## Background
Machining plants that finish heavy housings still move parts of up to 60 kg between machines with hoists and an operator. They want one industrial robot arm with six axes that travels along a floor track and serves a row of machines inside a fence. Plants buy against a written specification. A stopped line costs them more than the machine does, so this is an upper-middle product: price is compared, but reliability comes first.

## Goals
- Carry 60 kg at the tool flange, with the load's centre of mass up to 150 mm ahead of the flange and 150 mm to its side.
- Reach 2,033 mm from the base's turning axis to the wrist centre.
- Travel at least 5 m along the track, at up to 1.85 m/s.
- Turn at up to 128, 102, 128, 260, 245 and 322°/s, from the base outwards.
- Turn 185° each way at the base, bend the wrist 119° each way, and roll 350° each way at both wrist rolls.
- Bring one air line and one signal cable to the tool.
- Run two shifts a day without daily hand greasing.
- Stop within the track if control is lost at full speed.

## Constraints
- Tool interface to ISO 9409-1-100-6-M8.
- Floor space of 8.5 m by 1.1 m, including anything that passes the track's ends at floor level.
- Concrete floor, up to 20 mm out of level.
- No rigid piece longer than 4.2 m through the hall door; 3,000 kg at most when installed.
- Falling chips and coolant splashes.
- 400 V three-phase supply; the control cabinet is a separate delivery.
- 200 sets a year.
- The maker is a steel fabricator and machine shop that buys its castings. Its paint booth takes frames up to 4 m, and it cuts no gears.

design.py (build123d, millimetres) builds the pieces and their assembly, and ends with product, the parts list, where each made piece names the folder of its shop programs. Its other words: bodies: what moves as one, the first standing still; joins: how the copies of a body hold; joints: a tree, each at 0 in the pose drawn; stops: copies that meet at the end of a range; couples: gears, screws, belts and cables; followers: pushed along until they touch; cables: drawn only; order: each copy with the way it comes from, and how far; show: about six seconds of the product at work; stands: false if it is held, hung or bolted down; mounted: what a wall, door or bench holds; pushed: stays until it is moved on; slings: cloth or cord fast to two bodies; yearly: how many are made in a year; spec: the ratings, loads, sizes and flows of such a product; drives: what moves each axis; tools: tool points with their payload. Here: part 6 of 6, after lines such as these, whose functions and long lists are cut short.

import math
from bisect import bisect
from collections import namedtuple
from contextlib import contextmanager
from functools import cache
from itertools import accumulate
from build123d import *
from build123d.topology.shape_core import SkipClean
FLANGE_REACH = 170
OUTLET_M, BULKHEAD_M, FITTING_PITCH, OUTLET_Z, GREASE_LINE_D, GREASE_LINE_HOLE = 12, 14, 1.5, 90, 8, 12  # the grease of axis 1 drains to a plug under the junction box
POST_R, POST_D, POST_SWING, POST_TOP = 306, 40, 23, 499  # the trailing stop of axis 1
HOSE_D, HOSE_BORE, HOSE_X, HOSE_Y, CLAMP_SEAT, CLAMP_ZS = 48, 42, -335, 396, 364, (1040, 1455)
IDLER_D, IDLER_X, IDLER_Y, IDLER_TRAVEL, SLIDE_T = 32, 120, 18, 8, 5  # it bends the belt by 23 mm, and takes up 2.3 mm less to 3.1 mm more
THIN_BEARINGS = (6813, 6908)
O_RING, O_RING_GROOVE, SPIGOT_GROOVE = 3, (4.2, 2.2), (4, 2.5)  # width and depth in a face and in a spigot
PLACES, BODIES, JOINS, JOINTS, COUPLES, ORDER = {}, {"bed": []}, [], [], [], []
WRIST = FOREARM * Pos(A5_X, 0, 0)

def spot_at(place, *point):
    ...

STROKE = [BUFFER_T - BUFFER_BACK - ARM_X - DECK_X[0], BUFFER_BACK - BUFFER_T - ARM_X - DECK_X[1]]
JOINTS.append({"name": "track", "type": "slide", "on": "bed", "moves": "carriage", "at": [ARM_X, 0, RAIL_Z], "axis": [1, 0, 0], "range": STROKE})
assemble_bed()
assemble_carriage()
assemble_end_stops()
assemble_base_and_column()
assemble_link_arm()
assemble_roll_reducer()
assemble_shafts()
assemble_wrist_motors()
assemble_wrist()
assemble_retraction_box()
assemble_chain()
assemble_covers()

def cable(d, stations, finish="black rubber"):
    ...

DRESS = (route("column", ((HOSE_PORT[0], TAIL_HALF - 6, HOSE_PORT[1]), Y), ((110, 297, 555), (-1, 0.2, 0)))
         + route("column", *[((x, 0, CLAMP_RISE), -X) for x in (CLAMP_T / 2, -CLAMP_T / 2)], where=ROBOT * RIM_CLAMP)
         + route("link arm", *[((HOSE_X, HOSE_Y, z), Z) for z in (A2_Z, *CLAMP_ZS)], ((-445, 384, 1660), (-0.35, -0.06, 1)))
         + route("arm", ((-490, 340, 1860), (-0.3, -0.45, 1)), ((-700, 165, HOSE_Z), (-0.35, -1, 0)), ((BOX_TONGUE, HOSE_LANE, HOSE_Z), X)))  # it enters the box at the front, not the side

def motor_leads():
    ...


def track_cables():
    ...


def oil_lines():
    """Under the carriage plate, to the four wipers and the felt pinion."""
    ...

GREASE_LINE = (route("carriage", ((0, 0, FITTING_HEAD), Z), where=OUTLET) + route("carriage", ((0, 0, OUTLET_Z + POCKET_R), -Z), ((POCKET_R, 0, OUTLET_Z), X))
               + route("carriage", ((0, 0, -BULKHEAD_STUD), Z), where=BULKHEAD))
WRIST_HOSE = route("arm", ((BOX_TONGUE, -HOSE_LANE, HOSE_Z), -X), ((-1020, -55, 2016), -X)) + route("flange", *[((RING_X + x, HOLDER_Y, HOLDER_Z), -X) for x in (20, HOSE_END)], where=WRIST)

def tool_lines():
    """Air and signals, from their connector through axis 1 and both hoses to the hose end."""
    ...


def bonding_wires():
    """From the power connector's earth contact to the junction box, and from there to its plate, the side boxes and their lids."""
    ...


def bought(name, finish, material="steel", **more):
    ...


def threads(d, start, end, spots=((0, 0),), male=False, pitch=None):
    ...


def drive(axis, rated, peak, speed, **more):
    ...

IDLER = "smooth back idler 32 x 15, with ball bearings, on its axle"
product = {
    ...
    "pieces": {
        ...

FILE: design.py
        "Earth lug": bought("ring cable lug M8, 10 mm2, for protective earth", "zinc steel", "copper", grams=8),
        "Bonding lug": bought("ring cable lug M5, 4 mm2, for protective earth", "zinc steel", "copper", grams=3),
        "Bundle sleeve": bought("split cable grommet and strain relief 42 x 50", "black rubber", "rubber EPDM", grams=15),
        "Lead sleeve": bought("split cable grommet and strain relief 6 x 18", "black rubber", "rubber EPDM", grams=5),
        "Hose sleeve": bought("hose grommet 48 x 54", "black rubber", "rubber EPDM", grams=12),
        "Idler axle": bought(IDLER, "steel", grams=15, threads=threads(5, 0, -SLIDE_T, male=True)),
        "Idler wheel": bought(IDLER, "aluminium", "aluminium", grams=30),
        "Key": bought("parallel key DIN 6885 A 4x4x12", "steel"),
        "Long key": bought("parallel key DIN 6885 A 4x4x28", "steel"),
        **{f"Bearing {size} {ring}": {"bought": f"BEARING {size}"} for size in (6005, 6201, 6901) for ring in ("inner", "outer")},
        **{f"Bearing {size} {ring}": bought(f"sealed ball bearing {size} C3", "steel") for size in THIN_BEARINGS for ring in ("inner", "outer")},
        **{name: {"bought": f"ORING {name[7:]}x{O_RING}"} for name in PLACES if name.startswith("O-ring")},
        **{name: {"bought": f"ISO2338 {name[6:]}"} for name in PLACES if name.startswith("Dowel")},
        **{name: bought(f"diamond locating pin {name[12:]}, hardened and ground", "steel") for name in PLACES if name.startswith("Diamond pin")},
        **{name: {"bought": f"ISO4762 {name[6:]}"} for name in PLACES if name.startswith("Screw")},
        "Screw M10x20": {"bought": "ISO7380 M10x20"},
    },
    "bodies": BODIES,
    # Every screw and set screw goes in with medium threadlocker; the screws of the reducers are of class 12.9, the M16 tightened to 60 kN.
    "joins": JOINS,
    # The ranges are those of the bare arm. With the dress hose on, the controller keeps axes 4 and 6 to 180 degrees each way, and past 111 degrees of axis 5 it keeps the mast turned from the fork
    "joints": JOINTS,
    # Pinions and rollers run on over five lengths of rack and rail, of which each couple names one
    # Axis 5 also turns the input of axis 6 by its own angle, which the controller offsets; the couples leave that out
    "couples": COUPLES,
    # The robot works inside a fence. A safety controller reads the magnetic scale, apart from resolver and board, and holds the last 1200 mm before each end switch to a ramp of 1.4 m/s2, down to 0.3 m/s.
    # Axes 1, 2, 3 and 5 have buffered stops just past their ranges, which hold the peak torque; after a crash the pads, or the bent post of axis 1, are replaced.
    "stops": [{"joint": "track", "at": at, "between": ["Carriage plate-1", f"Buffer-{k}"]} for k, at in enumerate(STROKE, 1)]
    + [{"joint": "trailing stop", "at": at, "between": ["Stop post-1", "Stop guide-1"]} for at in (0, 2 * POST_SWING)],
    "followers": [{"joint": f"switch {k}", "between": [f"Switch lever-{k}", "Switch cam-1"], "toward": -1} for k in (1, 2, 3)]
    + [{"joint": "trailing stop", "between": ["Stop sleeve-1", "Stop dog-1"], "pushed": True}],
    "slings": [["Cable chain-1", "bed", "carriage"]],  # a chain of hinged plastic links that rolls in its tray, drawn as one piece
    # Rails, all from the cabinet, which is left out: 400 V three-phase, 32 A, to seven servo amplifiers; 24 V 10 A for brakes and pump; 24 V 2 A, buffered by a battery, for board, read head and switches.
    # Motors of axes 1 to 6: their peak torques take 44, 47, 25, 7, 7 and 7 A, from amplifiers of 64, 64, 32, 16, 16 and 16 A peak with brake outputs.
    # They are fed by the 26 mm cable, then by a screened lead each, to the terminal strip and on to the motor; the cores are of 4, 4, 2.5, 1.5, 1.5 and 1.5 mm2.
    # Track motor and brake: 15 A at peak, from a 32 A amplifier and its brake output; the 10 mm cable through the chain. Read head: a safe encoder input, by its own 6 mm cable through the chain.
    # Seven resolvers and winding sensors: the resolver board, by a screened 6 mm lead of twisted pairs each; the 8 mm cable brings it 24 V and the controller's RS-485 link.
    # Each axis is mastered at its gauge holes or notches, and the board counts the motor's turns from there. If its supply fails, its own capacitors keep it counting for 2 s,
    # while the slowest axis, the track, brakes in 1.3 s. It stores counts and angles at rest, and asks for new mastering if it wakes at other angles.
    # Tool: an 8 mm air hose, and a 12-core cable from a 24 V 2 A output and the controller's inputs; through the chain, the middle connector and the dress hose.
    # Three limit switches: two-channel safe inputs, which cut the drives as the cabinet's stop button does; a 6 mm cable each. Oil pump: a 24 V 1 A output, through the 8 mm cable and a 6 mm lead.
    # Each rail is fused in the cabinet, and the board has a fuse of its own. Earth: a 10 mm2 conductor each to the bed and to the carriage, a core in each motor lead, and 4 mm2 to each box and lid.
    # The bends in the chain and in the loop of axis 1 roll at half their joint's speed; here their points keep to one body
    "cables": [cable(HOSE_D, DRESS), cable(HOSE_D, WRIST_HOSE), *motor_leads(), *tool_lines(), *bonding_wires(), *track_cables(), *oil_lines(), cable(GREASE_LINE_D, GREASE_LINE, "clear")],
    # Rated is what a drive holds for good: its motor's standstill torque through the gearing, less the losses. The top speed is reached at a lower torque.
    "drives": [drive("track", 1780, 5000, 1850), drive("A1", 3400, 8000, 128), drive("A2", 3500, 8500, 102), drive("A3", 1560, 3900, 128),
               drive("A4", 240, 600, 260), drive("A5", 240, 600, 245, **{"with": "A4"}), drive("A6", 180, 450, 322, **{"with": "A4"})],
    "tools": [{"on": "Tool flange-1", "at": spot_at(WRIST, -FLANGE_REACH, 0, 0), "payload_kg": 60}],
    "order": ORDER,
    "show": [{"move": {"track": 500, "A1": -80, "A2": -40, "A3": 5, "A5": -55, "A6": 90}, "seconds": 1.5},
             {"move": {"track": -700, "A1": 0, "A2": 5, "A3": 15, "A4": 90, "A5": 62, "A6": -90}, "seconds": 1.5},
             {"move": {"track": -1900, "A1": 85, "A2": -50, "A3": 20, "A4": 0, "A5": -60, "A6": 120}, "seconds": 1.5},
             {"move": {"track": 0, "A1": 0, "A2": 0, "A3": 0, "A5": 0, "A6": 0}, "seconds": 2}],
    "stands": False,
    "mounted": [name for name in BODIES["bed"] if name.startswith(("Sole plate", "Floor anchor"))],
    "spec": {"grams": 2665000, "volts": 400, "mates": [["Tool flange-1", "PCD 100"]]},
}
